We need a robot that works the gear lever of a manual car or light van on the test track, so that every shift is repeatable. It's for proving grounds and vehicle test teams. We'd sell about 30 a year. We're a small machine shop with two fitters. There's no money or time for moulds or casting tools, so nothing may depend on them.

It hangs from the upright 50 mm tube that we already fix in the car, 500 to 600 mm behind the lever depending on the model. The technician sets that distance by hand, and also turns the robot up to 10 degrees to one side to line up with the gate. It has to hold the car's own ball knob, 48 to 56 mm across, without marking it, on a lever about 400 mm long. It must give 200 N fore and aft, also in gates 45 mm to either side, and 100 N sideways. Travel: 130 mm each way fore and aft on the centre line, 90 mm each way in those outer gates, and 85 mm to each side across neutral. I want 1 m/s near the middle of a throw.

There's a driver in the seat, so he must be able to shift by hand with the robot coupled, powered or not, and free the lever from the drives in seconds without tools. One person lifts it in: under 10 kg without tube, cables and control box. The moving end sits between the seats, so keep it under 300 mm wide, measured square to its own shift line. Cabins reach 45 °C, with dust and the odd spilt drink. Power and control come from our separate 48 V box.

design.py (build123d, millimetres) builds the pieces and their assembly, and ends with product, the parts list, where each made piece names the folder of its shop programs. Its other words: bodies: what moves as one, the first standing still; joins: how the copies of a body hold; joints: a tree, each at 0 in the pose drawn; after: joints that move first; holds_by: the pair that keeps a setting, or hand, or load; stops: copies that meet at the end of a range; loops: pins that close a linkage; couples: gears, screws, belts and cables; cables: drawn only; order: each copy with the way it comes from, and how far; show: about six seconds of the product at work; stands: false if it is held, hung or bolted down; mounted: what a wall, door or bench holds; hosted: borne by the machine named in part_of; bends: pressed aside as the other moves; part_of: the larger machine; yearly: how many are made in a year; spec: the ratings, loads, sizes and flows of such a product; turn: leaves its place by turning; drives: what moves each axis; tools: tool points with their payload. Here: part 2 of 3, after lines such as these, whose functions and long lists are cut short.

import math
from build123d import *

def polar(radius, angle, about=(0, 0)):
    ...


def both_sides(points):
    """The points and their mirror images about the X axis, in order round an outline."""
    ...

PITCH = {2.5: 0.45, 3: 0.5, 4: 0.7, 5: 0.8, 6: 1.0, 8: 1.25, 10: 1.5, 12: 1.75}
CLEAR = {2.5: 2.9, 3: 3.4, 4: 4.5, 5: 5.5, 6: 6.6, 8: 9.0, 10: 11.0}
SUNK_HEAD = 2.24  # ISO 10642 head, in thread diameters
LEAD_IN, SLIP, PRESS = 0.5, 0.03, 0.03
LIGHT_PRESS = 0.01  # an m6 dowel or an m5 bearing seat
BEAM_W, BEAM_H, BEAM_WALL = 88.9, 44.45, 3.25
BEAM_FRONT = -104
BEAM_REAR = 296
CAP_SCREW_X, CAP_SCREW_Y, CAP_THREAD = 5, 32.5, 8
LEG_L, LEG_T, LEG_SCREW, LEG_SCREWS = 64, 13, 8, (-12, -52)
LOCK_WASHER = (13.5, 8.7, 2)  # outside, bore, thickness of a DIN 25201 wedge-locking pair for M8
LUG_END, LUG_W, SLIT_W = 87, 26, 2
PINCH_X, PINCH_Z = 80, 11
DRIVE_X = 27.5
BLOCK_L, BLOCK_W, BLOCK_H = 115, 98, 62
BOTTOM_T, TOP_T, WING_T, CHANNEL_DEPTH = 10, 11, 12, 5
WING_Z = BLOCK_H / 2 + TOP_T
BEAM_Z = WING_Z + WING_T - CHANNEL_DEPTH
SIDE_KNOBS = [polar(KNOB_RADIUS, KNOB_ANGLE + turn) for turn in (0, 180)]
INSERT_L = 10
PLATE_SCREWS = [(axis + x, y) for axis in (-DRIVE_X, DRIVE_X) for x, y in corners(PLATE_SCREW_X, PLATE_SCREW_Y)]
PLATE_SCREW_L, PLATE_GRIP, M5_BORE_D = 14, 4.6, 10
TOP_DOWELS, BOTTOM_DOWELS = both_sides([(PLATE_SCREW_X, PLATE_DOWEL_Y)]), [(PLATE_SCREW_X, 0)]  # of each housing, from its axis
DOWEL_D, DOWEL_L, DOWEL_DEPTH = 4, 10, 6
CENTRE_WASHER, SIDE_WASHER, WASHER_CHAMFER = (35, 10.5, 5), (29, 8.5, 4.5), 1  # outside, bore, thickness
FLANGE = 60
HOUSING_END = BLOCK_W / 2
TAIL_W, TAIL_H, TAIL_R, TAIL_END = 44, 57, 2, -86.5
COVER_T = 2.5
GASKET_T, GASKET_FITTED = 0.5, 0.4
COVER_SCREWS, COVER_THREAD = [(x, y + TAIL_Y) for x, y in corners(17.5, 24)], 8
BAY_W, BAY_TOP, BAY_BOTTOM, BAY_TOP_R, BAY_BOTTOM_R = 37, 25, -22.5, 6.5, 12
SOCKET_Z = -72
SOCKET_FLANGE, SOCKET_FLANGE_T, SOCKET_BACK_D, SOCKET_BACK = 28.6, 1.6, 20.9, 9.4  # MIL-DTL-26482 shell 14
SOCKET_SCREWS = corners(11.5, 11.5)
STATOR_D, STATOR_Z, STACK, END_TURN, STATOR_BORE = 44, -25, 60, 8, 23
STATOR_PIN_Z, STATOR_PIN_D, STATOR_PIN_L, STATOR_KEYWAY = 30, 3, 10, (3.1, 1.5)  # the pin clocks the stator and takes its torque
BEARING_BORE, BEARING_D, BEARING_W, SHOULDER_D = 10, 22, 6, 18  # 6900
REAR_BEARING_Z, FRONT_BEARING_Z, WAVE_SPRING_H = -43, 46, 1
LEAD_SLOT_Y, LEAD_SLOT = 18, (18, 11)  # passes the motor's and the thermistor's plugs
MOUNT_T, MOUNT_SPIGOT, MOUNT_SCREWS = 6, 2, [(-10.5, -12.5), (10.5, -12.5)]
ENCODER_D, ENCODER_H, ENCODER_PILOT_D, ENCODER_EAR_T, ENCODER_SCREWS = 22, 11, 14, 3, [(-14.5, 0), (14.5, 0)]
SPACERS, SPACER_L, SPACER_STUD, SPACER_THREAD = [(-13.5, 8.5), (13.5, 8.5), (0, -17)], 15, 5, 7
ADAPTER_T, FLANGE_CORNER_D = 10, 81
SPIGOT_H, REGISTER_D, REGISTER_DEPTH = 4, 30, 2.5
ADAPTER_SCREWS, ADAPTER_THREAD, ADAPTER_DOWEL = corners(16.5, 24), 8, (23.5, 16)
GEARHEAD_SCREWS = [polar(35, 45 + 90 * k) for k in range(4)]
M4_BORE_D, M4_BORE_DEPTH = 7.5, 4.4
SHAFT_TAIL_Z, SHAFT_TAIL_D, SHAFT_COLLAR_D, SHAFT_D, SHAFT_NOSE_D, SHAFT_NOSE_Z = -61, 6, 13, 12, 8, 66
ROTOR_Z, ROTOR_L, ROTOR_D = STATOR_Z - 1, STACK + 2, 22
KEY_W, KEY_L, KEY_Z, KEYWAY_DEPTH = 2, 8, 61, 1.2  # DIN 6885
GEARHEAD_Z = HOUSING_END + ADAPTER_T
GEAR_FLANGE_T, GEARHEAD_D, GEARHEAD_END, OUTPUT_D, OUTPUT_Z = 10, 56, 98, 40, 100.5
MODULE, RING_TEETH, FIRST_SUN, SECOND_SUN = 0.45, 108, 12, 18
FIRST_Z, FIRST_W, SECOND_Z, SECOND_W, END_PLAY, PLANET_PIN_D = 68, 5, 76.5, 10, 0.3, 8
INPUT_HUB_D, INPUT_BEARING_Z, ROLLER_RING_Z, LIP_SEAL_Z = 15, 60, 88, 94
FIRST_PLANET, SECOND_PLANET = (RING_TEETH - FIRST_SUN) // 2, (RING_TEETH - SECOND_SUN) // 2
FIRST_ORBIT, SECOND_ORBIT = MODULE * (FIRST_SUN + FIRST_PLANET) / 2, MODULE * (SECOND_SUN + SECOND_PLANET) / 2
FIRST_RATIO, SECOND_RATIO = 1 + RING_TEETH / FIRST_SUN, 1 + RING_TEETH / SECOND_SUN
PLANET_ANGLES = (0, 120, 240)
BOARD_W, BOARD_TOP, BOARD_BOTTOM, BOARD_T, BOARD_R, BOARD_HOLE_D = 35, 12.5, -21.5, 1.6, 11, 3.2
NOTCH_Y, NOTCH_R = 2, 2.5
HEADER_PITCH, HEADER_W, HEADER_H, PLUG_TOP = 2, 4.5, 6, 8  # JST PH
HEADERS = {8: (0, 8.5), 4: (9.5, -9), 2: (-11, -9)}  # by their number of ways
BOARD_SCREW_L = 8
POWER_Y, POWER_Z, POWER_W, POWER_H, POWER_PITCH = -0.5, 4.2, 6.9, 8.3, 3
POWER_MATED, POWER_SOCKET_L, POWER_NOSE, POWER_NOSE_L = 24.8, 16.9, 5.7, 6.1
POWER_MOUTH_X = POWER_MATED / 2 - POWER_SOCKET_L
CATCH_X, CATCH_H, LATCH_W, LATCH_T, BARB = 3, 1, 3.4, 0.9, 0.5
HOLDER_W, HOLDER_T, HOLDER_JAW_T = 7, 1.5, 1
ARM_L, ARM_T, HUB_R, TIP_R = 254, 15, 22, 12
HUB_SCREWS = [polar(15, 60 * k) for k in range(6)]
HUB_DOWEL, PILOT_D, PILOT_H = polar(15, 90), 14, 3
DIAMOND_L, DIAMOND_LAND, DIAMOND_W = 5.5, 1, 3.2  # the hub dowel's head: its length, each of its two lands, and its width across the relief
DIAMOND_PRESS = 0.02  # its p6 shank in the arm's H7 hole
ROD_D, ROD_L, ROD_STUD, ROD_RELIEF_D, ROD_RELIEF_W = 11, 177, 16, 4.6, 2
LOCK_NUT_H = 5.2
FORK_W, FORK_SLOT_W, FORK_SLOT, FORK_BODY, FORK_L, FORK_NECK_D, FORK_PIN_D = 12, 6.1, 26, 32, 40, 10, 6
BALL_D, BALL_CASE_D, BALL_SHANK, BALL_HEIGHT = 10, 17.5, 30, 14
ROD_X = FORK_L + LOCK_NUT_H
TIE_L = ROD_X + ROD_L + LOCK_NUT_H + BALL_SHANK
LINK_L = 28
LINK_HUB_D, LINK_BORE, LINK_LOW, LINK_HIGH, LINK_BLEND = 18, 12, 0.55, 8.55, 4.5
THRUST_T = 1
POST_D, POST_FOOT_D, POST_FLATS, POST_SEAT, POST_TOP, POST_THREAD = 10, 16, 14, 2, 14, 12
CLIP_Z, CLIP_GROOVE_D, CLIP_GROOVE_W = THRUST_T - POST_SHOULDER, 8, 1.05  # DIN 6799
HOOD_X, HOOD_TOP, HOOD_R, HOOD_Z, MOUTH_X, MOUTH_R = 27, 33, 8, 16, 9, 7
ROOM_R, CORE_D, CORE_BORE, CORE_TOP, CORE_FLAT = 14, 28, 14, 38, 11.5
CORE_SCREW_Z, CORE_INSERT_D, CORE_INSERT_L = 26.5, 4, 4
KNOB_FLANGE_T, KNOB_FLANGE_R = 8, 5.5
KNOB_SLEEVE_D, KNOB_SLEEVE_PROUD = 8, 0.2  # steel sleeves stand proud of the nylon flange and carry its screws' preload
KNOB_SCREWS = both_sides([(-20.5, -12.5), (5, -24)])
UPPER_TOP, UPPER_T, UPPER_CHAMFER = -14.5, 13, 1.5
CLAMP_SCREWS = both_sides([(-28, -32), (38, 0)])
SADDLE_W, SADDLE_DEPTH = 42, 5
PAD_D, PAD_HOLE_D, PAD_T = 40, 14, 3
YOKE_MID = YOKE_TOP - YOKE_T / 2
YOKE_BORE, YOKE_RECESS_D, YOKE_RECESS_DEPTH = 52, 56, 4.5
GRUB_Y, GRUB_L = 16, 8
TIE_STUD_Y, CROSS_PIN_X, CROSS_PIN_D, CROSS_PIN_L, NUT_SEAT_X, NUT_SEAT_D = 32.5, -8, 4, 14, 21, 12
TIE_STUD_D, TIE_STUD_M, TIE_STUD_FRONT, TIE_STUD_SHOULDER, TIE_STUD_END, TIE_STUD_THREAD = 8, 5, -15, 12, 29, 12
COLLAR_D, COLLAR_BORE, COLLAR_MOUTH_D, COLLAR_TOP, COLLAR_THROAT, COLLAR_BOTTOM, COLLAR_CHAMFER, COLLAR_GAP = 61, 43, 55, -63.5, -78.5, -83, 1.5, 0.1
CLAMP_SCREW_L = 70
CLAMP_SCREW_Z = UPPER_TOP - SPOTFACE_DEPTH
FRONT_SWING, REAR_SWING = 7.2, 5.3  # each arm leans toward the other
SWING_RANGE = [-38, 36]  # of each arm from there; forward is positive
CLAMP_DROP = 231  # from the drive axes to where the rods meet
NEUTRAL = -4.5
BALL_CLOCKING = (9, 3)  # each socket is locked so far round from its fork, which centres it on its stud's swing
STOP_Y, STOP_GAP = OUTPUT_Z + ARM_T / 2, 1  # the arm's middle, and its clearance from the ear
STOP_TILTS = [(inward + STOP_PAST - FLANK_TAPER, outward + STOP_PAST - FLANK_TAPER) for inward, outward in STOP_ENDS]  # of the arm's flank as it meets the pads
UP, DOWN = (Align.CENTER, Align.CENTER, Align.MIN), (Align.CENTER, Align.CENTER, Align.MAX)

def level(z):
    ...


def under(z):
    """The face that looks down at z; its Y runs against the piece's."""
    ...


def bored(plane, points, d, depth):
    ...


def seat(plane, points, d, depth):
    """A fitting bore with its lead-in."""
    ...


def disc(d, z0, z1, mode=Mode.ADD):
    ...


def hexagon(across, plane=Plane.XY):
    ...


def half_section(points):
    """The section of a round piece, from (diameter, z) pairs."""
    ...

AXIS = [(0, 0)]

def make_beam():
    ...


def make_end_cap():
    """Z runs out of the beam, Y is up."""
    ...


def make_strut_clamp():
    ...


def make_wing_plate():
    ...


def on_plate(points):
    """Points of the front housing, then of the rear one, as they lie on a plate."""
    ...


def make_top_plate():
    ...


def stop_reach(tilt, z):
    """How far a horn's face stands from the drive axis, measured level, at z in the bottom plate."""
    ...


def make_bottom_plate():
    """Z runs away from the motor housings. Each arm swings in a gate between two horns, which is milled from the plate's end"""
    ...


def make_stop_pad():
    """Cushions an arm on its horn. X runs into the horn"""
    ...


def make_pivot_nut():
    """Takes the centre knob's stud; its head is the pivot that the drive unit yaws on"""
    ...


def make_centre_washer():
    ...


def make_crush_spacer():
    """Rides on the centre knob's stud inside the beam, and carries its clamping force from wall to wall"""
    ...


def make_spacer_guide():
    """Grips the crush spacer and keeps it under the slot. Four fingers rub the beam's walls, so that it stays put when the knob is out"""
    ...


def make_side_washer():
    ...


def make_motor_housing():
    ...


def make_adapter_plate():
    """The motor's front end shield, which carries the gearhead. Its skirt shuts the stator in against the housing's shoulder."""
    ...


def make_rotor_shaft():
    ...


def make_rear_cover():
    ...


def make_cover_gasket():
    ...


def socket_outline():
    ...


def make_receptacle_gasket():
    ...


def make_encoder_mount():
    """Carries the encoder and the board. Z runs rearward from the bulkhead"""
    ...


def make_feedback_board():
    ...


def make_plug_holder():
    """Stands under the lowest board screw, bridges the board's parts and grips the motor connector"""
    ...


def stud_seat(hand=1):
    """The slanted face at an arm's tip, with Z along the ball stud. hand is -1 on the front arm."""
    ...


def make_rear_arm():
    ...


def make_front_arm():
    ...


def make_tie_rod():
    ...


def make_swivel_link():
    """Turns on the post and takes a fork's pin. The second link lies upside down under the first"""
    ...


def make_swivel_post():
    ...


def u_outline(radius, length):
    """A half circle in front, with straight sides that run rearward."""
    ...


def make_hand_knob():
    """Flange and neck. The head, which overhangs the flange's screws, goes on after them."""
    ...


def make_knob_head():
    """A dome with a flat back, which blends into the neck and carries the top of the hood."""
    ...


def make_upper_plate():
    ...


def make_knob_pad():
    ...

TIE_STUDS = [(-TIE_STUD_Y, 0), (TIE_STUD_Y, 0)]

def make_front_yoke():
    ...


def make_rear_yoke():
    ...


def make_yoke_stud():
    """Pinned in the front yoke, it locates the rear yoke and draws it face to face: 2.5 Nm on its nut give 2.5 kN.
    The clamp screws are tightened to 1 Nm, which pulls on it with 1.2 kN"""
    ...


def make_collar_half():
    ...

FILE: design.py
# Bought parts

def ring(d, bore, height):
    with BuildPart() as part:
        disc(d, 0, height)
        disc(bore, 0, height, Mode.SUBTRACT)
    return part.part


def shank(size, length):
    return [(size, 0), (size, 0.1 * size - length), (0.8 * size, -length), (0, -length)]


def cap_screw(size, length):
    head, key = {3: (5.5, 2.5), 4: (7, 3), 5: (8.5, 4), 6: (10, 5)}[size]
    with BuildPart() as screw:
        revolve(half_section([(0, size), (0.9 * head, size), (head, 0.9 * size), (head, 0), *shank(size, length)]), Axis.Z)
        extrude(hexagon(key, level(size)), amount=-0.55 * size, mode=Mode.SUBTRACT)
    return screw.part


def button_screw(size, length):
    head, height, key = {2.5: (4.7, 1.3, 1.5), 3: (5.7, 1.65, 2), 5: (9.5, 2.75, 3), 6: (10.5, 3.3, 4), 8: (14, 4.4, 5)}[size]
    crown, rim = (0.4 * size, height), (head / 2, 0.15 * height)
    with BuildPart() as screw:
        with BuildSketch(Plane.XZ):
            with BuildLine():
                Polyline(rim, (head / 2, 0), *[(d / 2, z) for d, z in shank(size, length)], (0, height), crown)
                RadiusArc(crown, rim, 0.45 * head)
            make_face()
        revolve(axis=Axis.Z)
        extrude(hexagon(key, level(height)), amount=-0.6 * height, mode=Mode.SUBTRACT)
    return screw.part


def sunk_screw(size, length):
    head, key = SUNK_HEAD * size, {3: 2, 6: 4}[size]
    with BuildPart() as screw:
        revolve(half_section([(0, 0), (head, 0), (size, (size - head) / 2), *shank(size, length)[1:]]), Axis.Z)
        extrude(hexagon(key), amount=-0.44 * size, mode=Mode.SUBTRACT)
    return screw.part


def make_grub_screw():
    with BuildPart() as screw:
        revolve(half_section([(0, 0), *shank(4, GRUB_L)]), Axis.Z)
        extrude(hexagon(2), amount=-2, mode=Mode.SUBTRACT)
    return screw.part


def hex_nut(size, across, height):
    with BuildPart() as nut:
        revolve(half_section([(size, 0), (across - 0.2, 0), (1.2 * across, 0.07 * across), (1.2 * across, height - 0.07 * across), (across - 0.2, height), (size, height)]), Axis.Z)
        extrude(hexagon(across), amount=height, mode=Mode.INTERSECT)
    return nut.part


def make_yoke_nut():
    """Self-locking, against the lever's shaking."""
    with BuildPart() as nut:
        add(hex_nut(TIE_STUD_M, 8, 4.7))
        revolve(half_section([(TIE_STUD_M, 4.7), (7.5, 4.7), (6.4, 6.2), (TIE_STUD_M, 6.2)]), Axis.Z)
    return nut.part


def dowel(d, length):
    with BuildPart() as pin:
        disc(d + LIGHT_PRESS, 0, length)
        chamfer(pin.edges().filter_by(GeomType.CIRCLE), d / 10)
    return pin.part


def make_hub_dowel():
    """A diamond pin. Its shank is pressed into the arm; its head slips into the output flange, relieved toward the pilot, so that it only clocks the arm"""
    with BuildPart() as pin:
        disc(DOWEL_D + DIAMOND_PRESS, 0, DOWEL_DEPTH)
        disc(DOWEL_D - SLIP, -DIAMOND_L, 0)
        rims = pin.edges().filter_by(GeomType.CIRCLE).sort_by(Axis.Z)
        chamfer([rims[0], rims[-1]], LEAD_IN)
        with BuildSketch():
            Circle(DOWEL_D)
            Polygon(*both_sides([(DOWEL_D / 2, DIAMOND_LAND / 2), (0, DIAMOND_W / 2), (-DOWEL_D / 2, DIAMOND_LAND / 2)]), align=None, mode=Mode.SUBTRACT)
        extrude(amount=-DIAMOND_L, mode=Mode.SUBTRACT)
    return pin.part


def star_knob(span, lobe_r, waist, hub_d, hub_h, height, crown_r, size, length, pin_angle=None):
    """Four lobes under a domed top; the stud points down from the hub's face."""
    reach = span / 2 - lobe_r
    side = reach * math.sqrt(0.5)
    hollow = ((waist - side) ** 2 + side ** 2 - lobe_r ** 2) / (2 * (lobe_r + side - waist))  # the scallop that touches two lobes
    touch = polar(lobe_r, math.degrees(math.atan2(-side, waist + hollow - side)), (side, side))
    with BuildPart() as knob:
        with BuildSketch(level(hub_h)):
            with BuildLine():
                for turn in range(0, 360, 90):
                    a, b, c = (Vector(p).rotate(Axis.Z, turn) for p in ((touch[0], -touch[1]), touch, touch[::-1]))
                    ThreePointArc(a, polar(waist, turn), b)
                    ThreePointArc(b, polar(span / 2, turn + 45), c)
            make_face()
        extrude(amount=height)
        with Locations((0, 0, height - crown_r)):
            Sphere(crown_r, rotation=(0, 90, 0), mode=Mode.INTERSECT)
        step = 0.35 * hub_h
        revolve(half_section([(0, hub_h), (hub_d + 1, hub_h), (hub_d, step), (hub_d - 1, step), (hub_d - 1, 0), *shank(size, length)]), Axis.Z)
        if pin_angle:
            bored(Plane.YZ.rotated((0, 0, pin_angle)).offset(hub_d), [(0, hub_h / 2)], 2.5, 2 * hub_d)  # the bore of the roll pin that holds the stud
    return knob.part


CENTRE_STUD, SIDE_STUD = 60, 25


def make_centre_knob():
    return star_knob(span=72, lobe_r=6, waist=17.5, hub_d=29, hub_h=24, height=42, crown_r=70, size=10, length=CENTRE_STUD, pin_angle=65)


def make_side_knob():
    return star_knob(span=57, lobe_r=4.5, waist=14, hub_d=25, hub_h=21, height=35.5, crown_r=55, size=8, length=SIDE_STUD)


def make_stator():
    with BuildPart() as stator:
        disc(STATOR_D - 4, STATOR_Z - END_TURN, STATOR_Z + STACK + END_TURN)
        disc(STATOR_BORE + 2, STATOR_Z - END_TURN, STATOR_Z + STACK + END_TURN, Mode.SUBTRACT)
        fillet(stator.edges().filter_by(GeomType.CIRCLE), 1.5)
        extrude(level(STATOR_Z) * annulus(STATOR_D - 0.05, STATOR_BORE), amount=STACK)
        with Locations((0, STATOR_D / 2, STATOR_Z)):
            Box(*STATOR_KEYWAY, STACK, align=(Align.CENTER, Align.MAX, Align.MIN), mode=Mode.SUBTRACT)
    return stator.part


def annulus(d, bore):
    with BuildSketch() as sketch:
        Circle(d / 2)
        Circle(bore / 2, mode=Mode.SUBTRACT)
    return sketch.sketch


def make_magnet_rotor():
    with BuildPart() as rotor:
        with BuildSketch(level(ROTOR_Z)):
            add(annulus(ROTOR_D, SHAFT_D))
            with PolarLocations(ROTOR_D / 2, 6):
                Rectangle(5, 1.5, mode=Mode.SUBTRACT)  # gaps between the six magnets
        extrude(amount=ROTOR_L)
    return rotor.part


def make_bearing_inner_ring():
    with BuildPart() as inner:
        extrude(annulus(13.8, BEARING_BORE), amount=BEARING_W)
        with Locations((0, 0, BEARING_W / 2)):
            Torus(6.4, 1)
    return inner.part


def make_bearing_outer_ring():
    with BuildPart() as outer:
        extrude(annulus(BEARING_D, 14.3), amount=BEARING_W)
        with Locations((0, 0, BEARING_W / 2)):
            Torus(6.4, 1.01, mode=Mode.SUBTRACT)
    return outer.part


def make_shaft_key():
    with BuildPart() as key:
        with BuildSketch(Plane.YZ.offset(SHAFT_NOSE_D / 2 - KEYWAY_DEPTH)), Locations((0, KEY_Z)):
            SlotOverall(KEY_L, KEY_W, rotation=90)
        extrude(amount=KEY_W)
    return key.part


def gear_outline(teeth, z, tip=0.8, root=1.1, backlash=0.05, turn=0):
    """Involute stub teeth of 20 degrees; tip and root in modules, turn in pitches."""
    pitch_r = MODULE * teeth / 2
    base_r = pitch_r * math.cos(math.radians(20))
    involute = lambda r: math.tan(a := math.acos(min(base_r / r, 1))) - a
    half = lambda r: math.degrees((math.pi * MODULE / 2 - backlash) / (2 * pitch_r) + involute(pitch_r) - involute(r))
    radii = (pitch_r - root * MODULE, pitch_r, pitch_r + tip * MODULE)
    tooth = [(r, -half(r)) for r in radii] + [(r, half(r)) for r in reversed(radii)]
    with BuildSketch(level(z)) as sketch:
        Polygon(*[polar(r, angle + 360 * (k + turn) / teeth) for k in range(teeth) for r, angle in tooth], align=None)
    return sketch.sketch


def make_gearhead_housing():
    front, gear_room = GEARHEAD_Z + GEAR_FLANGE_T, FIRST_Z - END_PLAY
    with BuildPart() as housing:
        with BuildSketch(level(GEARHEAD_Z)):
            Rectangle(FLANGE, FLANGE)
            Circle(FLANGE_CORNER_D / 2, mode=Mode.INTERSECT)
        extrude(amount=GEAR_FLANGE_T)
        body = [(GEARHEAD_D + 1, front), (GEARHEAD_D + 1, front + 5), (GEARHEAD_D, front + 5), (GEARHEAD_D, GEARHEAD_END - 1.5), (GEARHEAD_D - 3, GEARHEAD_END)]
        revolve(half_section([(0, front), *body, (0, GEARHEAD_END)]), Axis.Z)
        disc(REGISTER_D - SLIP, GEARHEAD_Z - 2, GEARHEAD_Z)
        bored(level(front), GEARHEAD_SCREWS, CLEAR[5], GEAR_FLANGE_T)
        disc(20, GEARHEAD_Z - 2, gear_room, Mode.SUBTRACT)
        disc(24, INPUT_BEARING_Z, INPUT_BEARING_Z + 5, Mode.SUBTRACT)
        extrude(gear_outline(RING_TEETH, gear_room, tip=1.1, root=0.8, backlash=-0.05), amount=SECOND_Z + SECOND_W - gear_room, mode=Mode.SUBTRACT)
        disc(47, SECOND_Z + SECOND_W, LIP_SEAL_Z + 3, Mode.SUBTRACT)
        disc(51, ROLLER_RING_Z, ROLLER_RING_Z + 5, Mode.SUBTRACT)
        disc(OUTPUT_D + 1, LIP_SEAL_Z, GEARHEAD_END, Mode.SUBTRACT)
    return housing.part


def make_input_pinion():
    back, shoulder = KEY_Z - KEY_L / 2 - 1, FIRST_Z - END_PLAY
    with BuildPart() as pinion:
        disc(INPUT_HUB_D - 0.04, back, shoulder)
        disc(INPUT_HUB_D + 2, INPUT_BEARING_Z + 5.05, shoulder)
        extrude(gear_outline(FIRST_SUN, shoulder, turn=0.5), amount=FIRST_W + END_PLAY)
        with BuildSketch(level(back)):
            Circle(SHAFT_NOSE_D / 2)
            Rectangle(SHAFT_NOSE_D / 2 + 1, KEY_W, align=(Align.MIN, Align.CENTER))
        extrude(amount=SHAFT_NOSE_Z + 0.5 - back, mode=Mode.SUBTRACT)
    return pinion.part


def planet(teeth, width):
    with BuildPart() as gear:
        extrude(gear_outline(teeth, 0), amount=width)
        disc(PLANET_PIN_D, 0, width, Mode.SUBTRACT)
    return gear.part


def planet_pins(orbit, z, width):
    with Locations(level(z)), PolarLocations(orbit, len(PLANET_ANGLES)):
        Cylinder((PLANET_PIN_D - 0.04) / 2, width + END_PLAY, align=UP)


def make_planet_carrier():
    """The first stage's carrier, with the second stage's sun."""
    with BuildPart() as carrier:
        disc(2 * FIRST_ORBIT + 10, FIRST_Z + FIRST_W + END_PLAY, SECOND_Z - END_PLAY)
        planet_pins(FIRST_ORBIT, FIRST_Z, FIRST_W)
        extrude(gear_outline(SECOND_SUN, SECOND_Z - END_PLAY), amount=SECOND_W + END_PLAY)
    return carrier.part


OUTPUT_THREAD = 11


def make_output_flange():
    """The second stage's carrier, which runs in the crossed roller ring."""
    back, face = SECOND_Z + SECOND_W + END_PLAY, level(OUTPUT_Z)
    with BuildPart() as flange:
        disc(OUTPUT_D - 0.04, back, OUTPUT_Z)
        disc(OUTPUT_D + 3, back, ROLLER_RING_Z - 0.02)
        disc(OUTPUT_D + 3, ROLLER_RING_Z + 5.02, LIP_SEAL_Z - 0.2)
        planet_pins(SECOND_ORBIT, SECOND_Z, SECOND_W)
        seat(face, AXIS, PILOT_D, PILOT_H + 1)
        bored(face, HUB_SCREWS, 4, OUTPUT_THREAD)
        bored(face, both_sides([HUB_DOWEL]), DOWEL_D, DOWEL_DEPTH)
    return flange.part


def make_encoder():
    with BuildPart() as encoder:
        disc(ENCODER_D, 0, ENCODER_H)
        chamfer(encoder.edges().sort_by(Axis.Z)[-1], 1)
        disc(ENCODER_PILOT_D - SLIP, -1.5, 0)
        with BuildSketch():
            SlotCenterPoint((0, 0), ENCODER_SCREWS[1], 6)
        extrude(amount=ENCODER_EAR_T)
        bored(level(ENCODER_EAR_T), ENCODER_SCREWS, 3.2, ENCODER_EAR_T)
        disc(11, -1.5, 9, Mode.SUBTRACT)
    return encoder.part


def make_encoder_hub():
    shaft_end = -HOUSING_END - MOUNT_T - SHAFT_TAIL_Z
    with BuildPart() as hub:
        disc(10, -1, shaft_end + 2)
        disc(SHAFT_TAIL_D, -1, shaft_end, Mode.SUBTRACT)
    return hub.part


def make_board_spacer():
    with BuildPart() as spacer:
        extrude(hexagon(5), amount=SPACER_L)
        disc(3, -SPACER_STUD, 0)
        bored(level(SPACER_L), AXIS, 3, SPACER_THREAD)
    return spacer.part


def plug_outline(ways, grip=0):
    with BuildSketch() as sketch:
        Rectangle(HEADER_PITCH * ways + 0.8 + grip, HEADER_W - 1.1 + grip)
        Rectangle(1, HEADER_W / 2, align=(Align.CENTER, Align.MIN))  # polarising rib
    return sketch.sketch


def header(ways):
    with BuildPart() as socket:
        Box(HEADER_PITCH * ways + 1.9, HEADER_W, HEADER_H, align=UP)
        extrude(level(1.5) * plug_outline(ways), amount=HEADER_H, mode=Mode.SUBTRACT)
    return socket.part


def plug(ways):
    with BuildPart() as housing:
        extrude(level(1.5) * plug_outline(ways, PRESS), amount=HEADER_H - 1.5)
        with Locations((0, 0, HEADER_H)):
            Box(HEADER_PITCH * ways + 1.8, HEADER_W, PLUG_TOP - HEADER_H, align=UP)
    return housing.part


def power_nose(play=0):
    with BuildSketch(Plane.YZ.offset(POWER_MOUTH_X)) as nose, Locations((0, POWER_H / 2)):
        Rectangle(POWER_NOSE + play, POWER_NOSE + play)
        chamfer(nose.vertices().group_by(Axis.Y)[0], 1)  # polarising corners
    return nose.sketch


def make_power_socket():
    with BuildPart() as socket:
        with Locations((POWER_MOUTH_X, 0, 0)):
            Box(POWER_SOCKET_L, POWER_W, POWER_H, align=(Align.MIN, Align.CENTER, Align.MIN))
        extrude(power_nose(SLIP), amount=POWER_NOSE_L, mode=Mode.SUBTRACT)
        with BuildSketch(Plane.XZ), Locations((POWER_MOUTH_X, POWER_H)):
            Polygon((0, 0), (CATCH_X, 0), (CATCH_X, CATCH_H), align=None)
        extrude(amount=LATCH_W / 4, both=True)
    return socket.part


def make_power_plug():
    length, arm, hook = POWER_MATED - POWER_SOCKET_L, CATCH_H + 0.1, CATCH_H - BARB
    with BuildPart() as housing:
        with Locations((POWER_MOUTH_X, 0, 0)):
            Box(length, POWER_W, POWER_H, align=(Align.MAX, Align.CENTER, Align.MIN))
        extrude(power_nose(), amount=POWER_NOSE_L)
        with BuildSketch(Plane.XZ), Locations((POWER_MOUTH_X, POWER_H)):
            Polygon((-length, 0), (2 - length, 0), (2 - length, arm), (CATCH_X, arm), (CATCH_X, hook), (CATCH_X + 2, arm), (CATCH_X + 2, arm + LATCH_T), (-length, arm + LATCH_T), align=None)  # latch
        extrude(amount=LATCH_W / 2, both=True)
    return housing.part


def make_receptacle():
    mouth = SOCKET_FLANGE_T + 14
    with BuildPart() as receptacle:
        extrude(socket_outline(), amount=SOCKET_FLANGE_T)
        disc(22.2, 0, mouth)
        disc(SOCKET_BACK_D, -SOCKET_BACK, 0)
        with Locations(level(mouth - 4)), PolarLocations(11, 3, start_angle=90):
            Cylinder(1, 2.4, rotation=(0, 90, 0))  # bayonet pins
        disc(19.4, mouth - 9, mouth, Mode.SUBTRACT)
        for radius, count, d in ((2.8, 4, 1.6), (6.8, 8, 1)):
            with Locations(level(mouth - 9)), PolarLocations(radius, count):
                Cylinder(d / 2, 6, align=UP)
    return receptacle.part


BALL_THREAD = 9


def make_ball_stud():
    with BuildPart() as stud:
        extrude(hexagon(10), amount=4)
        revolve(half_section([(0, BALL_HEIGHT), (4.6, BALL_HEIGHT), (4.6, 5.5), (8, 4), (6, 4), *shank(6, BALL_THREAD)]), Axis.Z)
        with Locations((0, 0, BALL_HEIGHT)):
            Sphere((BALL_D - 0.06) / 2)
    return stud.part


END_THREAD = 13


def make_ball_socket():
    """The shank runs down Z, and the mouth opens toward Y."""
    with BuildPart() as socket:
        Sphere(BALL_CASE_D / 2)
        revolve(half_section([(0, -4), (14.5, -4), (11, -10.5), (10, -10.5), (10, -BALL_SHANK), (0, -BALL_SHANK)]), Axis.Z)
        extrude(hexagon(11, level(-BALL_SHANK)), amount=5)
        split(bisect_by=Plane.XZ.offset(-5.5))
        Sphere(BALL_D / 2, rotation=(90, 0, 0), mode=Mode.SUBTRACT)
        with Locations(Plane.ZX.offset(5.5)):
            Cone(3.6, 6, 4, align=DOWN, mode=Mode.SUBTRACT)
        bored(under(-BALL_SHANK), AXIS, 6, END_THREAD)
    return socket.part


def make_ball_boot():
    """Closes the socket's mouth round the stud. Z runs from the ball's centre toward the arm."""
    with BuildPart() as boot:
        with BuildSketch(Plane.XZ), Locations((0, 7.5)):
            SlotOverall(15.5, 4)
            SlotOverall(14.5, 3, mode=Mode.SUBTRACT)
            split(bisect_by=Plane.YZ.offset(3.4))
        revolve(axis=Axis.Z)
        disc(11, 5, 7, Mode.SUBTRACT)
    return boot.part


def make_fork():
    with BuildPart() as fork:
        extrude(Plane.XZ * u_outline(FORK_W / 2, FORK_BODY), amount=FORK_W / 2, both=True)
        chamfer(fork.edges().group_by(Axis.X)[-1], 0.8)
        with Locations(Plane.YZ.offset(FORK_BODY)):
            Cylinder(FORK_NECK_D / 2, FORK_L - FORK_BODY, align=UP)
        Box(2 * FORK_SLOT, FORK_SLOT_W, FORK_W, mode=Mode.SUBTRACT)
        bored(Plane.XZ.offset(FORK_W / 2), AXIS, FORK_PIN_D, FORK_W)
        bored(Plane.YZ.offset(FORK_L), AXIS, 6, FORK_L - FORK_SLOT)
    return fork.part


def make_spring_pin():
    """The quick release: a pin on a leaf, whose clip snaps over the fork's neck."""
    leaf, clip_x, clip_w, side = 0.5, FORK_BODY + 0.5, 5, Plane.XZ.offset(FORK_W / 2)
    with BuildPart() as pin:
        extrude(side * u_outline(FORK_W / 2 - 0.5, clip_x), amount=leaf)
        with Locations(side):
            Cylinder((FORK_PIN_D - 0.05) / 2, FORK_W + 1, align=DOWN)
        chamfer(pin.edges().sort_by(Axis.Y)[-1], LEAD_IN)
        with Locations(side):
            Cylinder(2.5, leaf + 0.6, align=UP)
        with BuildSketch(Plane.YZ.offset(clip_x)):
            Circle(FORK_NECK_D / 2 + leaf)
            Rectangle(FORK_W / 2 + leaf, 4, align=(Align.MAX, Align.CENTER))
            Circle(FORK_NECK_D / 2, mode=Mode.SUBTRACT)
            Rectangle(FORK_W, FORK_NECK_D - 1.2, align=(Align.MIN, Align.CENTER), mode=Mode.SUBTRACT)
        extrude(amount=clip_w)
    return pin.part


def make_link_bush():
    with BuildPart() as bush:
        disc(LINK_BORE + PRESS, LINK_LOW, LINK_HIGH)
        disc(LINK_HUB_D, LINK_HIGH, LINK_HIGH + THRUST_T)
        disc(POST_D, LINK_LOW, LINK_HIGH + THRUST_T, Mode.SUBTRACT)
    return bush.part


def make_head_insert():
    with BuildPart() as insert:
        extrude(annulus(CORE_INSERT_D, 3), amount=-CORE_INSERT_L)
    return insert.part


def make_post_clip():
    with BuildPart() as clip:
        with BuildSketch():
            add(annulus(16, CLIP_GROOVE_D))
            Rectangle(CLIP_GROOVE_D, 7, align=(Align.MIN, Align.CENTER), mode=Mode.SUBTRACT)
        extrude(amount=1)
    return clip.part


# Places. In each pair the front drive, whose arm is on the far side, comes first.

CLAMP_Z = CLAMP_SCREW_L - CLAMP_SCREW_Z
UNIT = Pos(0, 0, CLAMP_Z + CLAMP_DROP)
BEAM = UNIT * Pos(0, 0, BEAM_Z)
STRUT = BEAM * Pos(BEAM_REAR, 0, BEAM_H / 2)
BEAM_SCREW_SEATS = [STRUT * Rot(turn, 0, 0) * Pos(x, 0, BEAM_W / 2) for turn in (90, -90) for x in LEG_SCREWS]
FLIP, BACK, ALONG_X = Rot(180, 0, 0), Rot(0, 180, 0), Rot(0, 90, 0)
PLATES = [UNIT * Pos(0, 0, BLOCK_H / 2), UNIT * FLIP * Pos(0, 0, BLOCK_H / 2)]
DRIVES = [UNIT * Rot(0, 0, turn) * Pos(DRIVE_X, 0, 0) * Rot(90, 0, 0) for turn in (180, 0)]
STOP_PADS = [drive * Pos(side * stop_reach(tilt, BOTTOM_T / 2), -(BLOCK_H + BOTTOM_T) / 2, STOP_Y) * Rot(0, 0, tilt if side > 0 else 180 - tilt) for drive, tilts in zip(DRIVES, STOP_TILTS) for side, tilt in zip((-1, 1), tilts)]
SWINGS = [-90 - FRONT_SWING, -90 - REAR_SWING]
OUTPUTS = [drive * Rot(0, 0, swing) for drive, swing in zip(DRIVES, SWINGS)]
CARRIERS = [drive * Rot(0, 0, swing * SECOND_RATIO) for drive, swing in zip(DRIVES, SWINGS)]
ROTORS = [drive * Rot(0, 0, swing * SECOND_RATIO * FIRST_RATIO) for drive, swing in zip(DRIVES, SWINGS)]
FIRST_SPIN, SECOND_SPIN = -RING_TEETH / FIRST_PLANET, -RING_TEETH / SECOND_PLANET  # of a planet on its carrier
FIRST_PLANETS = [carrier * Rot(0, 0, angle) * Pos(FIRST_ORBIT, 0, FIRST_Z) * Rot(0, 0, swing * SECOND_RATIO * FIRST_SPIN) for carrier, swing in zip(CARRIERS, SWINGS) for angle in PLANET_ANGLES]
SECOND_PLANETS = [output * Rot(0, 0, angle) * Pos(SECOND_ORBIT, 0, SECOND_Z) * Rot(0, 0, swing * SECOND_SPIN) for output, swing in zip(OUTPUTS, SWINGS) for angle in PLANET_ANGLES]
BULKHEADS = [drive * Pos(0, 0, -HOUSING_END) * BACK for drive in DRIVES]
MOUNTS = [bulkhead * Pos(0, 0, MOUNT_T) for bulkhead in BULKHEADS]
BOARDS = [mount * Pos(0, 0, SPACER_L) for mount in MOUNTS]
TAILS = [drive * Pos(0, 0, TAIL_END) * BACK for drive in DRIVES]
SOCKETS = [drive * Pos(0, BLOCK_H / 2, SOCKET_Z) * Rot(-90, 0, 0) for drive in DRIVES]
HANDS = (-1, 1)
ARMS = [output * Pos(0, 0, OUTPUT_Z) for output in OUTPUTS]
STUDS = [arm * stud_seat(hand) for arm, hand in zip(ARMS, HANDS)]
BALLS = [(stud * Pos(0, 0, BALL_HEIGHT)).position for stud in STUDS]
DIPS = [math.asin((CLAMP_Z - ball.Z) / TIE_L) for ball in BALLS]


def rods_meet():
    """The point ahead of the arms that both rods reach at the clamp's height."""
    far, close = (Vector(ball.X, ball.Y, CLAMP_Z) for ball in BALLS)
    a, b = (LINK_L + TIE_L * math.cos(dip) for dip in DIPS)
    span, across = (close - far).length, (close - far).normalized()
    along = (a * a - b * b + span * span) / (2 * span)
    return far + across * along + across.rotate(Axis.Z, -90) * math.sqrt(a * a - along * along)


CLAMP = Pos(rods_meet())
HEADINGS = [CLAMP * Rot(0, 0, math.degrees(math.atan2(way.Y, way.X))) for way in (ball - CLAMP.position for ball in BALLS)]
LINKS = [heading * roll for heading, roll in zip(HEADINGS, (FLIP, Rot()))]
RODS = [heading * Pos(LINK_L, 0, 0) * Rot(0, math.degrees(dip), 0) * roll for heading, dip, roll in zip(HEADINGS, DIPS, (FLIP, Rot()))]
BALL_SOCKETS = [rod * Pos(TIE_L, 0, 0) * Rot(hand * turn, 0, 0) * ALONG_X for rod, hand, turn in zip(RODS, HANDS, BALL_CLOCKING)]
SADDLE_Z = UPPER_TOP - UPPER_T + SADDLE_DEPTH
GRIP_TRAVEL = UPPER_TOP - UPPER_T - COLLAR_TOP
GRUB_X = -math.sqrt((YOKE_BORE / 2) ** 2 - (GRUB_Y - 1.6) ** 2) - GRUB_L  # the rim of its tip bears on the collar

if __name__ == "__main__":
    housing, adapter, shaft, cover, gasket, board = make_motor_housing(), make_adapter_plate(), make_rotor_shaft(), make_rear_cover(), make_cover_gasket(), make_feedback_board()
    gearhead, first_planet, second_planet = make_gearhead_housing(), planet(FIRST_PLANET, FIRST_W), planet(SECOND_PLANET, SECOND_W)
    pin, plate_screw, hub_screw = dowel(DOWEL_D, DOWEL_L), cap_screw(5, PLATE_SCREW_L), cap_screw(4, 20)
    assembly = Compound(children=[
        BEAM * make_beam(),  # Beam-1
        BEAM * Location(Plane((BEAM_FRONT, 0, BEAM_H / 2), (0, -1, 0), (-1, 0, 0))) * make_end_cap(),  # End cap-1
        *[BEAM * Pos(BEAM_FRONT + CAP_SCREW_X, y, BEAM_H) * button_screw(2.5, 10) for y in (-CAP_SCREW_Y, CAP_SCREW_Y)],  # End cap screw
        STRUT * make_strut_clamp(),  # Strut clamp-1
        *[place * ring(*LOCK_WASHER) for place in BEAM_SCREW_SEATS],  # Lock washer
        *[place * Pos(0, 0, LOCK_WASHER[2]) * button_screw(LEG_SCREW, 20) for place in BEAM_SCREW_SEATS],  # Beam screw
        *[STRUT * Rot(90, 0, 0) * Pos(PINCH_X, z, LUG_W / 2) * cap_screw(6, 25) for z in (-PINCH_Z, PINCH_Z)],  # Pinch screw
        UNIT * Pos(0, 0, WING_Z) * make_wing_plate(),  # Wing plate-1
        UNIT * Pos(0, 0, WING_Z) * make_pivot_nut(),  # Pivot nut-1
        BEAM * Pos(0, 0, BEAM_WALL) * make_crush_spacer(),  # Crush spacer-1
        BEAM * Pos(0, 0, BEAM_H / 2) * make_spacer_guide(),  # Spacer guide-1
        BEAM * Pos(0, 0, BEAM_H) * make_centre_washer(),  # Centre washer-1
        BEAM * Pos(0, 0, BEAM_H + CENTRE_WASHER[2]) * Rot(0, 0, 45) * make_centre_knob(),  # Centre knob-1
        *[UNIT * Pos(x, y, WING_Z + WING_T) * make_side_washer() for x, y in SIDE_KNOBS],  # Side washer
        *[UNIT * Pos(x, y, WING_Z + WING_T + SIDE_WASHER[2]) * Rot(0, 0, 45) * make_side_knob() for x, y in SIDE_KNOBS],  # Side knob
        PLATES[0] * make_top_plate(),  # Top plate-1
        PLATES[1] * make_bottom_plate(),  # Bottom plate-1
        *[place * make_stop_pad() for place in STOP_PADS],  # Stop pad
        *[PLATES[0] * Pos(x, y, (TOP_T - INSERT_L) / 2) * ring(12, 8, INSERT_L) for x, y in SIDE_KNOBS],  # Thread insert
        *[plate * Pos(x, y, PLATE_GRIP) * plate_screw for plate in PLATES for x, y in PLATE_SCREWS],  # Plate screw
        *[plate * Pos(x, y, -DOWEL_L / 2) * pin for plate, dowels in zip(PLATES, (TOP_DOWELS, BOTTOM_DOWELS)) for x, y in on_plate(dowels)],  # Plate dowel
        *[drive * housing for drive in DRIVES],  # Motor housing
        *[drive * make_stator() for drive in DRIVES],  # Stator
        *[drive * Pos(0, BLOCK_H / 2, STATOR_PIN_Z) * Rot(90, 0, 0) * dowel(STATOR_PIN_D, STATOR_PIN_L) for drive in DRIVES],  # Stator pin
        *[rotor * make_magnet_rotor() for rotor in ROTORS],  # Magnet rotor
        *[rotor * shaft for rotor in ROTORS],  # Rotor shaft
        *[rotor * make_shaft_key() for rotor in ROTORS],  # Shaft key
        *[drive * Pos(0, 0, z) * make_bearing_inner_ring() for drive in DRIVES for z in (REAR_BEARING_Z, FRONT_BEARING_Z)],  # Bearing inner ring
        *[drive * Pos(0, 0, z) * make_bearing_outer_ring() for drive in DRIVES for z in (REAR_BEARING_Z, FRONT_BEARING_Z)],  # Bearing outer ring
        *[drive * Pos(0, 0, REAR_BEARING_Z - WAVE_SPRING_H) * ring(BEARING_D - 0.4, 17, WAVE_SPRING_H) for drive in DRIVES],  # Wave washer
        *[drive * adapter for drive in DRIVES],  # Adapter plate
        *[drive * Pos(*ADAPTER_DOWEL, HOUSING_END - DOWEL_L / 2) * pin for drive in DRIVES],  # Adapter dowel
        *[drive * Pos(x, y, GEARHEAD_Z - M4_BORE_DEPTH) * cap_screw(4, 12) for drive in DRIVES for x, y in ADAPTER_SCREWS],  # Adapter screw
        *[drive * gearhead for drive in DRIVES],  # Gearhead housing
        *[rotor * make_input_pinion() for rotor in ROTORS],  # Input pinion
        *[drive * Pos(0, 0, INPUT_BEARING_Z) * ring(24, INPUT_HUB_D, 5) for drive in DRIVES],  # Input bearing
        *[place * first_planet for place in FIRST_PLANETS],  # First planet
        *[carrier * make_planet_carrier() for carrier in CARRIERS],  # Planet carrier
        *[place * second_planet for place in SECOND_PLANETS],  # Second planet
        *[output * make_output_flange() for output in OUTPUTS],  # Output flange
        *[drive * Pos(0, 0, ROLLER_RING_Z) * ring(51, OUTPUT_D, 5) for drive in DRIVES],  # Crossed roller bearing
        *[drive * Pos(0, 0, LIP_SEAL_Z) * ring(47, OUTPUT_D - 0.04, 3) for drive in DRIVES],  # Lip seal
        *[drive * Pos(x, y, GEARHEAD_Z + GEAR_FLANGE_T) * cap_screw(5, 18) for drive in DRIVES for x, y in GEARHEAD_SCREWS],  # Gearhead screw
        *[bulkhead * make_encoder_mount() for bulkhead in BULKHEADS],  # Encoder mount
        *[mount * Pos(x, y, 0) * button_screw(5, 16) for mount in MOUNTS for x, y in MOUNT_SCREWS],  # Mount screw
        *[mount * make_encoder() for mount in MOUNTS],  # Encoder
        *[mount * make_encoder_hub() for mount in MOUNTS],  # Encoder hub
        *[mount * Pos(x, y, ENCODER_EAR_T) * cap_screw(3, 8) for mount in MOUNTS for x, y in ENCODER_SCREWS],  # Encoder screw
        *[mount * Pos(x, y, 0) * make_board_spacer() for mount in MOUNTS for x, y in SPACERS],  # Board spacer
        *[place * board for place in BOARDS],  # Feedback board
        *[place * Pos(x, y, BOARD_T + foot) * cap_screw(3, BOARD_SCREW_L) for place in BOARDS for (x, y), foot in zip(SPACERS, (0, 0, HOLDER_T))],  # Board screw
        *[place * Pos(0, 0, BOARD_T) * make_plug_holder() for place in BOARDS],  # Plug holder
        *[place * Pos(0, POWER_Y, BOARD_T + POWER_Z) * make_power_socket() for place in BOARDS],  # Power socket
        *[place * Pos(0, POWER_Y, BOARD_T + POWER_Z) * make_power_plug() for place in BOARDS],  # Power plug

        *[place * Pos(*HEADERS[8], BOARD_T) * header(8) for place in BOARDS],  # Loom header
        *[place * Pos(*HEADERS[8], BOARD_T) * plug(8) for place in BOARDS],  # Loom plug
        *[place * Pos(*HEADERS[4], BOARD_T) * header(4) for place in BOARDS],  # Encoder header
        *[place * Pos(*HEADERS[4], BOARD_T) * plug(4) for place in BOARDS],  # Encoder plug
        *[place * Pos(*HEADERS[2], BOARD_T) * header(2) for place in BOARDS],  # Thermistor header
        *[place * Pos(*HEADERS[2], BOARD_T) * plug(2) for place in BOARDS],  # Thermistor plug
        *[socket * make_receptacle_gasket() for socket in SOCKETS],  # Receptacle gasket
        *[socket * Pos(0, 0, GASKET_FITTED) * make_receptacle() for socket in SOCKETS],  # Receptacle
        *[socket * Pos(x, y, GASKET_FITTED + SOCKET_FLANGE_T) * button_screw(3, 8) for socket in SOCKETS for x, y in SOCKET_SCREWS],  # Receptacle screw
        *[tail * gasket for tail in TAILS],  # Cover gasket
        *[tail * Pos(0, 0, GASKET_FITTED) * cover for tail in TAILS],  # Rear cover
        *[tail * Pos(x, y, GASKET_FITTED + COVER_T) * sunk_screw(3, 10) for tail in TAILS for x, y in COVER_SCREWS],  # Cover screw
        ARMS[0] * make_front_arm(),  # Front arm-1
        ARMS[1] * make_rear_arm(),  # Rear arm-1
        *[arm * Pos(x, y, ARM_T - M4_BORE_DEPTH) * hub_screw for arm in ARMS for x, y in HUB_SCREWS],  # Hub screw
        *[arm * Pos(0, hand * HUB_DOWEL[1], 0) * make_hub_dowel() for arm, hand in zip(ARMS, HANDS)],  # Hub dowel
        *[stud * make_ball_stud() for stud in STUDS],  # Ball stud
        *[place * make_ball_socket() for place in BALL_SOCKETS],  # Ball socket
        *[place * Rot(-90, 0, 0) * make_ball_boot() for place in BALL_SOCKETS],  # Ball boot
        *[rod * Pos(ROD_X, 0, 0) * ALONG_X * make_tie_rod() for rod in RODS],  # Tie rod
        *[rod * Pos(x, 0, 0) * ALONG_X * hex_nut(6, 10, LOCK_NUT_H) for rod in RODS for x in (FORK_L, ROD_X + ROD_L)],  # Lock nut
        *[rod * make_fork() for rod in RODS],  # Fork
        *[rod * make_spring_pin() for rod in RODS],  # Spring pin
        *[link * make_swivel_link() for link in LINKS],  # Swivel link
        *[link * make_link_bush() for link in LINKS],  # Link bush
        CLAMP * make_swivel_post(),  # Swivel post-1
        *[CLAMP * Pos(0, 0, z) * ring(LINK_HUB_D, POST_D, THRUST_T) for z in (-THRUST_T / 2, CLIP_Z - THRUST_T)],  # Thrust washer
        CLAMP * Pos(0, 0, CLIP_Z) * make_post_clip(),  # Post clip-1
        CLAMP * Pos(0, 0, SADDLE_Z) * FLIP * sunk_screw(6, 16),  # Post screw-1
        CLAMP * make_hand_knob(),  # Hand knob-1
        CLAMP * make_knob_head(),  # Knob head-1
        CLAMP * Pos(CORE_FLAT, 0, CORE_SCREW_Z) * ALONG_X * make_head_insert(),  # Head insert-1
        CLAMP * Pos(HOOD_X, 0, CORE_SCREW_Z) * ALONG_X * sunk_screw(3, 20),  # Head screw-1
        *[CLAMP * Pos(x, y, UPPER_TOP) * ring(KNOB_SLEEVE_D + PRESS, CLEAR[6], KNOB_FLANGE_T) for x, y in KNOB_SCREWS],  # Knob sleeve
        *[CLAMP * Pos(x, y, UPPER_TOP + KNOB_FLANGE_T) * button_screw(6, 16) for x, y in KNOB_SCREWS],  # Knob screw
        CLAMP * make_upper_plate(),  # Upper plate-1
        CLAMP * Pos(0, 0, SADDLE_Z - PAD_T) * make_knob_pad(),  # Knob pad-1
        *[CLAMP * Pos(x, y, CLAMP_SCREW_Z) * button_screw(6, CLAMP_SCREW_L) for x, y in CLAMP_SCREWS],  # Clamp screw
        CLAMP * make_front_yoke(),  # Front yoke-1
        CLAMP * make_rear_yoke(),  # Rear yoke-1
        *[CLAMP * Pos(0, y, YOKE_MID) * ALONG_X * make_yoke_stud() for y, _ in TIE_STUDS],  # Yoke stud
        *[CLAMP * Pos(CROSS_PIN_X, y + CROSS_PIN_L / 2, YOKE_MID) * Rot(90, 0, 0) * dowel(CROSS_PIN_D, CROSS_PIN_L) for y, _ in TIE_STUDS],  # Cross pin
        *[CLAMP * Pos(NUT_SEAT_X, y, YOKE_MID) * ALONG_X * make_yoke_nut() for y, _ in TIE_STUDS],  # Yoke nut
        *[CLAMP * Rot(0, 0, turn) * make_collar_half() for turn in (180, 0)],  # Collar half
        *[CLAMP * Pos(GRUB_X, y, YOKE_MID) * Rot(0, -90, 0) * make_grub_screw() for y in (-GRUB_Y, GRUB_Y)],  # Grub screw
    ])


# The product

SIDES = ("front", "rear")
ABOVE, BELOW, AHEAD, BEHIND, NEAR, FAR = (0, 0, 1), (0, 0, -1), (-1, 0, 0), (1, 0, 0), (0, -1, 0), (0, 1, 0)
GEARHEAD = "planetary gearbox, 60 mm flange output, two stages, 70:1, 40 Nm rated, 72 Nm peak, with crossed roller bearing"
MOTOR = "frameless brushless servo motor 44 x 60, 48 V 120 W, 3000 rpm, 0.38 Nm rated, 0.84 Nm peak, with keyway and thermistor"
ENCODER = "multi-turn absolute kit encoder 22 mm, SSI, 5 V 0.2 W"
BALL_JOINT = "angle ball joint M6 with boot, 10 mm ball, 30 degrees each way"
RATED_NM, PEAK_NM = 22.5, 49.9


def own(k, *names, each=1):
    """The copies of these pieces that belong to drive k."""
    return [f"{name}-{each * k + n + 1}" for name in names for n in range(each)]


def every(name, count):
    return own(0, name, each=count)


def made(folder, material, finish, **more):
    return {"folder": folder, "material": material, "finish": finish, **more}


def bought(name, material, finish, grams, *threads, **more):
    return {"bought": name, "material": material, "finish": finish, "grams": grams, **({"threads": threads} if threads else {}), **more}


def stainless(name):
    return {"bought": name, "finish": "stainless steel"}


def thread(male, size, start, end):
    return {"male": male, "d": size, "pitch": PITCH[size], "from": start, "to": end}


def axial(male, size, z0, z1):
    return thread(male, size, (0, 0, z0), (0, 0, z1))


def hinge(name, on, moves, place, axis=FAR, **more):
    return {"name": name, "type": "hinge", "on": on, "moves": moves, "at": place.position, "axis": axis, **more}


def knob_joint(name, on, at, size):
    """The stud engages one diameter, and screws right out."""
    return {"name": name, "type": "screw", "on": on, "moves": name, "at": (UNIT * Pos(*at, WING_Z)).position, "axis": ABOVE, "pitch": PITCH[size], "range": [0, 360 * math.ceil(size / PITCH[size])], "comes_out": True}


def put(copies, way, travel):
    return {"put": [copies] if isinstance(copies, str) else copies, "from": way, "travel": travel}


def drive_bodies(k, side):
    return {
        f"{side} rotor": own(k, "Rotor shaft", "Magnet rotor", "Shaft key", "Input pinion", "Encoder hub") + own(k, "Bearing inner ring", each=2),
        f"{side} carrier": own(k, "Planet carrier"),
        **{copy.lower(): [copy] for copy in own(k, "First planet", "Second planet", each=3)},
        f"{side} arm": [f"{side.title()} arm-1", *own(k, "Output flange", "Hub dowel", "Ball stud"), *own(k, "Hub screw", each=6)],
        f"{side} rod": own(k, "Tie rod", "Ball socket", "Ball boot", "Fork", "Spring pin") + own(k, "Lock nut", each=2),
        f"{side} link": own(k, "Swivel link", "Link bush"),
    }


def actuator_copies(k):
    """What stands still in an actuator."""
    return [
        *own(k, "Motor housing", "Stator", "Stator pin", "Wave washer", "Adapter plate", "Adapter dowel", "Gearhead housing", "Input bearing", "Crossed roller bearing", "Lip seal", "Encoder mount", "Encoder", "Feedback board"),
        *own(k, "Loom header", "Loom plug", "Encoder header", "Encoder plug", "Thermistor header", "Thermistor plug", "Plug holder", "Power socket", "Power plug", "Receptacle gasket", "Receptacle", "Cover gasket", "Rear cover"),
        *own(k, "Bearing outer ring", "Mount screw", "Encoder screw", each=2),
        *own(k, "Board spacer", "Board screw", each=len(SPACERS)),
        *own(k, "Adapter screw", "Gearhead screw", "Receptacle screw", "Cover screw", each=4),
    ]


def plate_dowels(k):
    """A housing's two dowels for the top plate, and its one for the bottom plate."""
    return own(k, "Plate dowel", each=len(TOP_DOWELS)), own(2 * len(TOP_DOWELS) + k, "Plate dowel")


def drive_joins(k, side):
    pairs = [("Stator", "Motor housing", "glue"), ("Magnet rotor", "Rotor shaft", "glue"), ("Encoder hub", "Rotor shaft", "glue"), ("Adapter dowel", "Motor housing", "press"),
             ("Link bush", "Swivel link", "press"), ("Spring pin", "Fork", "snap"), ("Stator pin", "Motor housing", "press"),
             ("Power socket", "Plug holder", "snap"), ("Power plug", "Power socket", "snap")]
    for lead in ("Loom", "Encoder", "Thermistor"):
        pairs += [(f"{lead} header", "Feedback board", "solder"), (f"{lead} plug", f"{lead} header", "press")]  # a plug holds by its friction lock and pulls out by hand
    return [
        *[[*own(k, a, b), how] for a, b, how in pairs],
        *[[inner, *own(k, "Rotor shaft"), "press"] for inner in own(k, "Bearing inner ring", each=2)],
        *[[peg, *own(k, "Motor housing"), "press"] for pegs in plate_dowels(k) for peg in pegs],
        [*own(k, "Hub dowel"), f"{side.title()} arm-1", "press"],
        [*own(k, "Cross pin"), "Front yoke-1", "press"],
    ]


def drive_joints(k, side):
    return [
        # The range's ends are for both arms together, 16 degrees short of the rear arm's dead centre. One arm alone would run out of ball joint angle, so the controller
        # also keeps the two within 25 degrees of each other, and the throw from neutral within 150 in the middle plane, 110 at 50 aside, 75 at 75 and 15 at 100.
        hinge(f"{side} drive", "drive unit", f"{side} arm", DRIVES[k] * Pos(0, 0, ROLLER_RING_Z), range=SWING_RANGE, after={"yaw": 0, "reach": 0}),  # with the star knobs tight
        hinge(f"{side} carrier", "drive unit", f"{side} carrier", DRIVES[k] * Pos(0, 0, SECOND_Z)),
        hinge(f"{side} rotor", "drive unit", f"{side} rotor", DRIVES[k]),
        *[hinge(copy.lower(), f"{side} carrier", copy.lower(), place) for copy, place in zip(own(k, "First planet", each=3), FIRST_PLANETS[3 * k:])],
        *[hinge(copy.lower(), f"{side} arm", copy.lower(), place) for copy, place in zip(own(k, "Second planet", each=3), SECOND_PLANETS[3 * k:])],
        hinge(f"{side} swivel", "clamp", f"{side} link", CLAMP, ABOVE, range=[-26, 26]),
        hinge(f"{side} fork", f"{side} link", f"{side} rod", RODS[k], HEADINGS[k].y_axis.direction, range=[-50, 15]),
    ]


def drive_couples(k, side):
    carrier, flange = own(k, "Planet carrier", "Output flange")
    stages = [(f"{side} carrier", "drive", SECOND_RATIO, carrier, flange), (f"{side} rotor", "carrier", FIRST_RATIO, *own(k, "Input pinion"), carrier)]
    stages += [(copy.lower(), "carrier", FIRST_SPIN, copy, carrier) for copy in own(k, "First planet", each=3)]
    stages += [(copy.lower(), "drive", SECOND_SPIN, copy, flange) for copy in own(k, "Second planet", each=3)]
    return [{"follows": follows, "drive": f"{side} {drive}", "ratio": ratio, "between": [a, b], "unit": True} for follows, drive, ratio, a, b in stages]


def actuator_steps(k, side):
    out, (top_dowels, bottom_dowel) = DRIVES[k].z_axis.direction, plate_dowels(k)
    rear_bearing, front_bearing = (own(2 * k + n, "Bearing inner ring", "Bearing outer ring") for n in (0, 1))
    gearbox = own(k, "Gearhead housing", "Input pinion", "Input bearing", "Planet carrier", "Output flange", "Crossed roller bearing", "Lip seal") + own(k, "First planet", "Second planet", each=3)
    return [
        {"group": f"{side} rotor", "steps": [
            {"put": own(k, "Rotor shaft")}, put(own(k, "Magnet rotor"), out, 100), put(rear_bearing, -out, 30), put(front_bearing, out, 30), put(own(k, "Shaft key"), ROTORS[k].x_axis.direction, 10)]},
        {"group": f"{side} board", "steps": [{"put": own(k, "Feedback board")}, put(own(k, "Loom header", "Encoder header", "Thermistor header"), -out, 10)]},
        {"group": f"{side} motor connector", "steps": [{"put": own(k, "Power socket")}, put(own(k, "Power plug"), -BOARDS[k].x_axis.direction, 10)]},
        {"group": f"{side} actuator", "steps": [
            {"put": own(k, "Motor housing")},
            put(top_dowels, ABOVE, 15), put(bottom_dowel, BELOW, 15), put(own(k, "Adapter dowel"), out, 15), put(own(k, "Stator pin"), ABOVE, 20),
            # The stator's two plugs go ahead of it through the bulkhead's slot
            put(own(k, "Stator"), out, 90), put(own(k, "Wave washer"), out, 100), put(f"@{side} rotor", out, 120),
            put(own(k, "Adapter plate"), out, 35), put(own(k, "Adapter screw", each=4), out, 25),
            put(gearbox, out, 30), put(own(k, "Gearhead screw", each=4), out, 55),
            put(own(k, "Encoder mount"), -out, 45), put(own(k, "Mount screw", each=2), -out, 55),
            put(own(k, "Encoder", "Encoder hub"), -out, 45), put(own(k, "Encoder screw", each=2), -out, 50),
            put(own(k, "Board spacer", each=len(SPACERS)), -out, 50), put(f"@{side} board", -out, 25), put(own(k, "Plug holder"), -out, 25), put(own(k, "Board screw", each=len(SPACERS)), -out, 30),
            # The receptacle is wired on the bench; its loom plug and power socket go ahead of it through its bore. The motor is plugged in outside the bay.
            put(own(k, "Receptacle gasket"), ABOVE, 10), put(own(k, "Receptacle"), ABOVE, 20), put(own(k, "Receptacle screw", each=4), ABOVE, 25),
            put(own(k, "Loom plug", "Encoder plug", "Thermistor plug"), -out, 25), put(f"@{side} motor connector", -out, 20),
            put(own(k, "Cover gasket"), -out, 10), put(own(k, "Rear cover"), -out, 10), put(own(k, "Cover screw", each=4), -out, 15)]},
    ]


def linkage_steps(k, side):
    out, ahead = DRIVES[k].z_axis.direction, -RODS[k].x_axis.direction
    fork_nut, ball_nut = own(k, "Lock nut", each=2)
    return [
        {"group": f"{side} arm", "steps": [{"put": [f"{side.title()} arm-1"]}, put(own(k, "Hub dowel"), -out, 15)]},  # pressed on the bench, with its lands along the arm
        put(f"@{side} arm", out, 20), put(own(k, "Hub screw", each=6), out, 30),
        put(own(k, "Ball stud", "Ball socket", "Ball boot"), STUDS[k].z_axis.direction, 20),
        {"group": f"{side} rod", "steps": [{"put": own(k, "Tie rod")}, put(ball_nut, -ahead, 20), put(fork_nut, ahead, 20), put(own(k, "Fork"), ahead, 20)]},
        put(f"@{side} rod", ahead, 20),
    ]


def lead(k, d, finish, points):
    """A wire inside actuator k, through (point, direction) pairs measured from the bulkhead, with Z toward the rear cover."""
    bay = Plane(BULKHEADS[k])
    return {"d": d, "finish": finish, "through": [["drive unit", bay.from_local_coords(at), (bay.from_local_coords(way) - bay.origin).normalized()] for at, way in points]}


REARWARD, FORWARD, RISING, FALLING, RIGHT, LEFT = (0, 0, 1), (0, 0, -1), (0, 1, 0), (0, -1, 0), (1, 0, 0), (-1, 0, 0)
WINDING_Z, BOARD_Z = -HOUSING_END - STATOR_Z + END_TURN, MOUNT_T + SPACER_L
CONTACTS_Y, CONTACTS_Z = BLOCK_H / 2 + GASKET_FITTED - SOCKET_BACK, -HOUSING_END - SOCKET_Z
WALL_X, BEND_R, WIRE_PITCH = BAY_W / 2 - 1.2, 4.8, 1.5


def power_leads(k, n, colour):
    """Core n of four: from the winding through a slack loop to the power plug, and from the receptacle to the power socket."""
    middle = BOARD_Z + BOARD_T + POWER_Z + POWER_H / 2
    way_y, way_z = POWER_Y + POWER_PITCH * (0.5 - n % 2), middle + POWER_PITCH * (n // 2 - 0.5)
    spread = WIRE_PITCH * (n - 1.5)
    x, y, z = -3, LEAD_SLOT_Y - 1 + spread, middle + spread
    loop = [((x + BEND_R, y, BEND_R), RIGHT), ((10, y, BEND_R), RIGHT), ((10 + BEND_R, y, 2 * BEND_R), REARWARD), ((10, y, 3 * BEND_R), LEFT), ((BEND_R - WALL_X, y, 3 * BEND_R), LEFT), ((-WALL_X, y, 4 * BEND_R), REARWARD)]
    motor = [((x, y, WINDING_Z), REARWARD), ((x, y, 0), REARWARD), *loop, ((-WALL_X, y, middle - 7), REARWARD), ((-WALL_X, 10, z), FALLING)]
    supply = [((0, CONTACTS_Y, CONTACTS_Z + 1.3 * spread), FALLING), ((7, CONTACTS_Y - 6, CONTACTS_Z + 1 + 1.3 * spread), (1, -0.1, 0.4)), ((WALL_X, 8, z), FALLING)]
    return [lead(k, 1.4, f"{colour} plastic", [*run, ((side * WALL_X, way_y + BEND_R, z), FALLING), ((side * POWER_MATED / 2, way_y, way_z), (-side, 0, 0))]) for run, side in ((motor, -1), (supply, 1))]


def to_header(ways, turn):
    """From a notch of the board, under the power leads, and over into the plug with so many ways; turn is where it rises."""
    (x, y), plugs = HEADERS[ways], BOARD_Z + BOARD_T + PLUG_TOP
    notch = math.copysign(BOARD_W / 2 - 1, x)
    over = (((x + turn[0]) / 2, (y + turn[1]) / 2, plugs + math.dist(turn, (x, y)) / 2), (x - turn[0], y - turn[1], 0))
    return [((notch, NOTCH_Y, BOARD_Z), REARWARD), ((notch, NOTCH_Y - BEND_R, plugs - BEND_R), FALLING), ((notch, y, plugs - BEND_R), FALLING), ((*turn, plugs), REARWARD), over, ((x, y, plugs), FORWARD)]


def actuator_cables(k):
    plugs = BOARD_Z + BOARD_T + PLUG_TOP
    thermistor = [((-6, 16, WINDING_Z), REARWARD), ((-6, 16, 2), REARWARD), ((-12, 16, 9), (-1, 0, 0.3)), ((-WALL_X, 9, 12), (0, -1, 0.3))]
    return [
        *[wire for n, colour in enumerate(("red", "white", "black", "green")) for wire in power_leads(k, n, colour)],
        lead(k, 1.2, "yellow plastic", [*thermistor, *to_header(2, (-14, -17))]),
        lead(k, 1.6, "grey plastic", [((ENCODER_D / 2, NOTCH_Y, BOARD_Z - 6), RIGHT), *to_header(4, (13.5, -18))]),
        *[lead(k, 1, "blue plastic", [((x, HEADERS[8][1], plugs), REARWARD), ((x, HEADERS[8][1] + 4.5, plugs + 4.5), RISING), ((0.7 * x, CONTACTS_Y, CONTACTS_Z + 6), (0, 1, -1))]) for x in range(-7, 8, HEADER_PITCH)],
    ]


def shift(engage, select, seconds):
    """From neutral, both arms swing forward to engage, and against each other to select. The lever doesn't twist."""
    return {"move": {"front drive": NEUTRAL + engage + select, "rear drive": NEUTRAL + engage - select, "gear lever.turn": 0, "yaw": 0}, "seconds": seconds}


product = {
    "name": "Vehicle",
    "yearly": 30,
    "pieces": {
        "Beam": made("beam", "aluminium 6063-T6", "#a3b6be anodised aluminium"),
        "End cap": made("end_cap", "acetal (POM)", "#a3b6be plastic"),
        "Strut clamp": made("strut_clamp", "aluminium 6061-T6", "#a3b6be anodised aluminium"),
        "Wing plate": made("wing_plate", "aluminium 6061-T6", "#8ccbe0 anodised aluminium"),
        "Pivot nut": made("pivot_nut", "stainless steel 303", "stainless steel"),
